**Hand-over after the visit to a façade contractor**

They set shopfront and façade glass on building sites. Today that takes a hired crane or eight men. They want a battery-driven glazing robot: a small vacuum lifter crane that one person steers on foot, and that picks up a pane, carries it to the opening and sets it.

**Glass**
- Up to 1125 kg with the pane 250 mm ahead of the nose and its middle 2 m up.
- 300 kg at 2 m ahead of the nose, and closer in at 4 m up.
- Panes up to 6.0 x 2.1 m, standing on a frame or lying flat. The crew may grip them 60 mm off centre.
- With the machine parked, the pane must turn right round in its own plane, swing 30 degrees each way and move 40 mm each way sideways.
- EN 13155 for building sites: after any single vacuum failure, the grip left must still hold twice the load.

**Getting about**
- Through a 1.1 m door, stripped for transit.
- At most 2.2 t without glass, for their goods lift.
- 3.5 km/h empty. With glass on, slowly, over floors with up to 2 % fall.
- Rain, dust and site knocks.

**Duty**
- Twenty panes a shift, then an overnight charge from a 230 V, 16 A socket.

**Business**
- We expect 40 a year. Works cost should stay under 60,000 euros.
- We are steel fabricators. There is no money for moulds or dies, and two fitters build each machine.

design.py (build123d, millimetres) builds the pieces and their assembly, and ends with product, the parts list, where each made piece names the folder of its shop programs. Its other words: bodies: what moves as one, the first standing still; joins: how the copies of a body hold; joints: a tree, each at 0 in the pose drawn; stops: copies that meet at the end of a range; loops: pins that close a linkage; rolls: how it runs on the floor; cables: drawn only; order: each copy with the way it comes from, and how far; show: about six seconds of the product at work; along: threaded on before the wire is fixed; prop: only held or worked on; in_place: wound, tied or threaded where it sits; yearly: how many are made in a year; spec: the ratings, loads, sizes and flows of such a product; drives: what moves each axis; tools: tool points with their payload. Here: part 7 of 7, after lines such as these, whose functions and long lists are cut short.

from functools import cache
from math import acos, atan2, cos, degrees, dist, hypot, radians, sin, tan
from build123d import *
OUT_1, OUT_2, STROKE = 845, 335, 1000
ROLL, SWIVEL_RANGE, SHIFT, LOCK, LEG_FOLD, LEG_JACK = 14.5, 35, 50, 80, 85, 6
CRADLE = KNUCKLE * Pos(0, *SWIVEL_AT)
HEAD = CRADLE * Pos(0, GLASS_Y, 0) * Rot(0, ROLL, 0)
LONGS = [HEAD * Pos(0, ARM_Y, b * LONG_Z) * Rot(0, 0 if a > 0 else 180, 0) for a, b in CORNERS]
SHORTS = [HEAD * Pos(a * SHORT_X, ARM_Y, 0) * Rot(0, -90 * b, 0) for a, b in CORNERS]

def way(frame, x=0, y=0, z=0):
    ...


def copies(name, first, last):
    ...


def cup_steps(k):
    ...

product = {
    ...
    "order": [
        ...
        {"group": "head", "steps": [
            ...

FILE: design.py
            {"group": "carriage", "steps": [
                {"put": ["Carriage face-1"]},
                {"put": ["Carriage side-1", "Carriage side-2"], "from": way(HEAD, y=-1), "travel": 30},
                {"put": ["Bush 40x25-1", "Bush 40x25-2"], "from": [-1, 0, 0], "travel": 40},
                {"put": ["Bush 40x25-3", "Bush 40x25-4"], "from": [1, 0, 0], "travel": 40},
                {"put": ["Plunger-1"], "from": way(HEAD, y=-1), "travel": 30},
            ]},
            {"put": ["@carriage"], "from": way(HEAD, y=-1), "travel": 40},
            {"put": copies("Cap screw M12x35", 5, 12), "from": way(CRADLE, y=-1), "travel": 50},
            {"put": ["Slip ring housing-1", "Slip ring rotor-1"], "from": way(HEAD, y=1), "travel": 170},
            {"put": copies("Cap screw M5x12", 15, 18), "from": way(HEAD, y=1), "travel": 27},
            {"put": ["Shift barrel-1", "Shift rod-1"], "from": way(HEAD, y=-1), "travel": 80},
            {"put": ["Clip spacer-1"], "from": way(CRADLE, y=-1), "travel": 20},
            {"put": ["Cable clip-1"], "from": way(CRADLE, y=-1), "travel": 20},
            {"put": ["Cap screw M5x16-1"], "from": way(CRADLE, y=-1), "travel": 31},
        ]},
        {"put": ["@head"], "from": way(HEAD, y=1), "travel": 120},
        {"put": ["Guide bar-1", "Guide bar-2"], "from": [-1, 0, 0], "travel": 400},
        {"put": ["Wide washer M16-6", "Wide washer M16-7"], "from": [-1, 0, 0], "travel": 20},
        {"put": ["Wide washer M16-8", "Wide washer M16-9"], "from": [1, 0, 0], "travel": 20},
        {"put": ["Bolt M16x35-6", "Bolt M16x35-7"], "from": way(CRADLE, x=-1), "travel": 38},
        {"put": copies("Shift shim", 1, 2), "from": way(CRADLE, y=-1), "travel": 60},
        {"put": ["Sunk screw M12x40-1"], "from": way(CRADLE, x=-1), "travel": 42},
        {"put": ["Bolt M16x35-8", "Bolt M16x35-9"], "from": way(CRADLE, x=1), "travel": 38},
        {"put": ["Sunk screw M12x40-2"], "from": way(CRADLE, x=1), "travel": 42},
        {"group": "arm 1", "steps": [
            {"put": ["Long arm-1"]},
            {"put": ["Arm spacer-1", "Arm spacer-2"], "from": way(HEAD, y=-1), "travel": 70},
        ]},
        {"put": ["@arm 1"], "from": way(HEAD, x=1), "travel": 180},
        {"group": "arm 2", "steps": [
            {"put": ["Long arm-2"]},
            {"put": ["Arm spacer-3", "Arm spacer-4"], "from": way(HEAD, y=-1), "travel": 70},
        ]},
        {"put": ["@arm 2"], "from": way(HEAD, x=-1), "travel": 180},
        {"group": "arm 3", "steps": [
            {"put": ["Long arm-3"]},
            {"put": ["Arm spacer-5", "Arm spacer-6"], "from": way(HEAD, y=-1), "travel": 70},
        ]},
        {"put": ["@arm 3"], "from": way(HEAD, x=-1), "travel": 180},
        {"group": "arm 4", "steps": [
            {"put": ["Long arm-4"]},
            {"put": ["Arm spacer-7", "Arm spacer-8"], "from": way(HEAD, y=-1), "travel": 70},
        ]},
        {"put": ["@arm 4"], "from": way(HEAD, x=1), "travel": 180},
        {"group": "arm 5", "steps": [
            {"put": ["Short arm-1"]},
            {"put": ["Arm spacer-9"], "from": way(HEAD, y=-1), "travel": 70},
        ]},
        {"put": ["@arm 5"], "from": way(HEAD, z=1), "travel": 180},
        {"group": "arm 6", "steps": [
            {"put": ["Short arm-2"]},
            {"put": ["Arm spacer-10"], "from": way(HEAD, y=-1), "travel": 70},
        ]},
        {"put": ["@arm 6"], "from": way(HEAD, z=1), "travel": 180},
        {"group": "arm 7", "steps": [
            {"put": ["Short arm-3"]},
            {"put": ["Arm spacer-11"], "from": way(HEAD, y=-1), "travel": 70},
        ]},
        {"put": ["@arm 7"], "from": way(HEAD, z=-1), "travel": 180},
        {"group": "arm 8", "steps": [
            {"put": ["Short arm-4"]},
            {"put": ["Arm spacer-12"], "from": way(HEAD, y=-1), "travel": 70},
        ]},
        {"put": ["@arm 8"], "from": way(HEAD, z=-1), "travel": 180},
        {"put": copies("Bolt M12x90", 1, 8), "from": way(HEAD, y=-1), "travel": 105},
        {"put": copies("Lock nut M12", 2, 9), "from": way(HEAD, y=1), "travel": 30},
        *[{"put": copies("Bolt M6x10", 2 * k + 1, 2 * k + 2), "from": way(place, z=1), "travel": 20} for k, place in enumerate(LONGS + SHORTS)],
        *[step for k in range(1, 13) for step in cup_steps(k)],
        {"put": copies("Bolt M12x90", 9, 20), "from": way(HEAD, y=-1), "travel": 100},
        {"put": ["Pane-1"], "from": way(HEAD, y=1), "travel": 100},
    ],
    "show": [
        {"move": {"rotate": -ROLL, "tilt": 6}, "seconds": 0.8},
        {"move": {"telescope 1": -OUT_1, "telescope 2": -OUT_2, "lift": -30, "tilt": 36}, "seconds": 1.5},
        {"move": {"left stabiliser": LEG_FOLD, "right stabiliser": LEG_FOLD}, "seconds": 0.8},
        {"move": {"roll": 250}, "seconds": 1},
        {"move": {"left stabiliser": 0, "right stabiliser": 0}, "seconds": 0.8},
        {"move": {"telescope 1": -200, "telescope 2": 200, "lift": -10, "tilt": 16, "swivel": 12}, "seconds": 1.5},
        {"move": {"swivel": 0, "shift": 40}, "seconds": 0.6},
    ],
    "spec": {"grams": 1900000, "volts": 24, "loads": [{"on": "Head web-1", "newtons": 11040, "way": [0, 0, -1]}]},
}
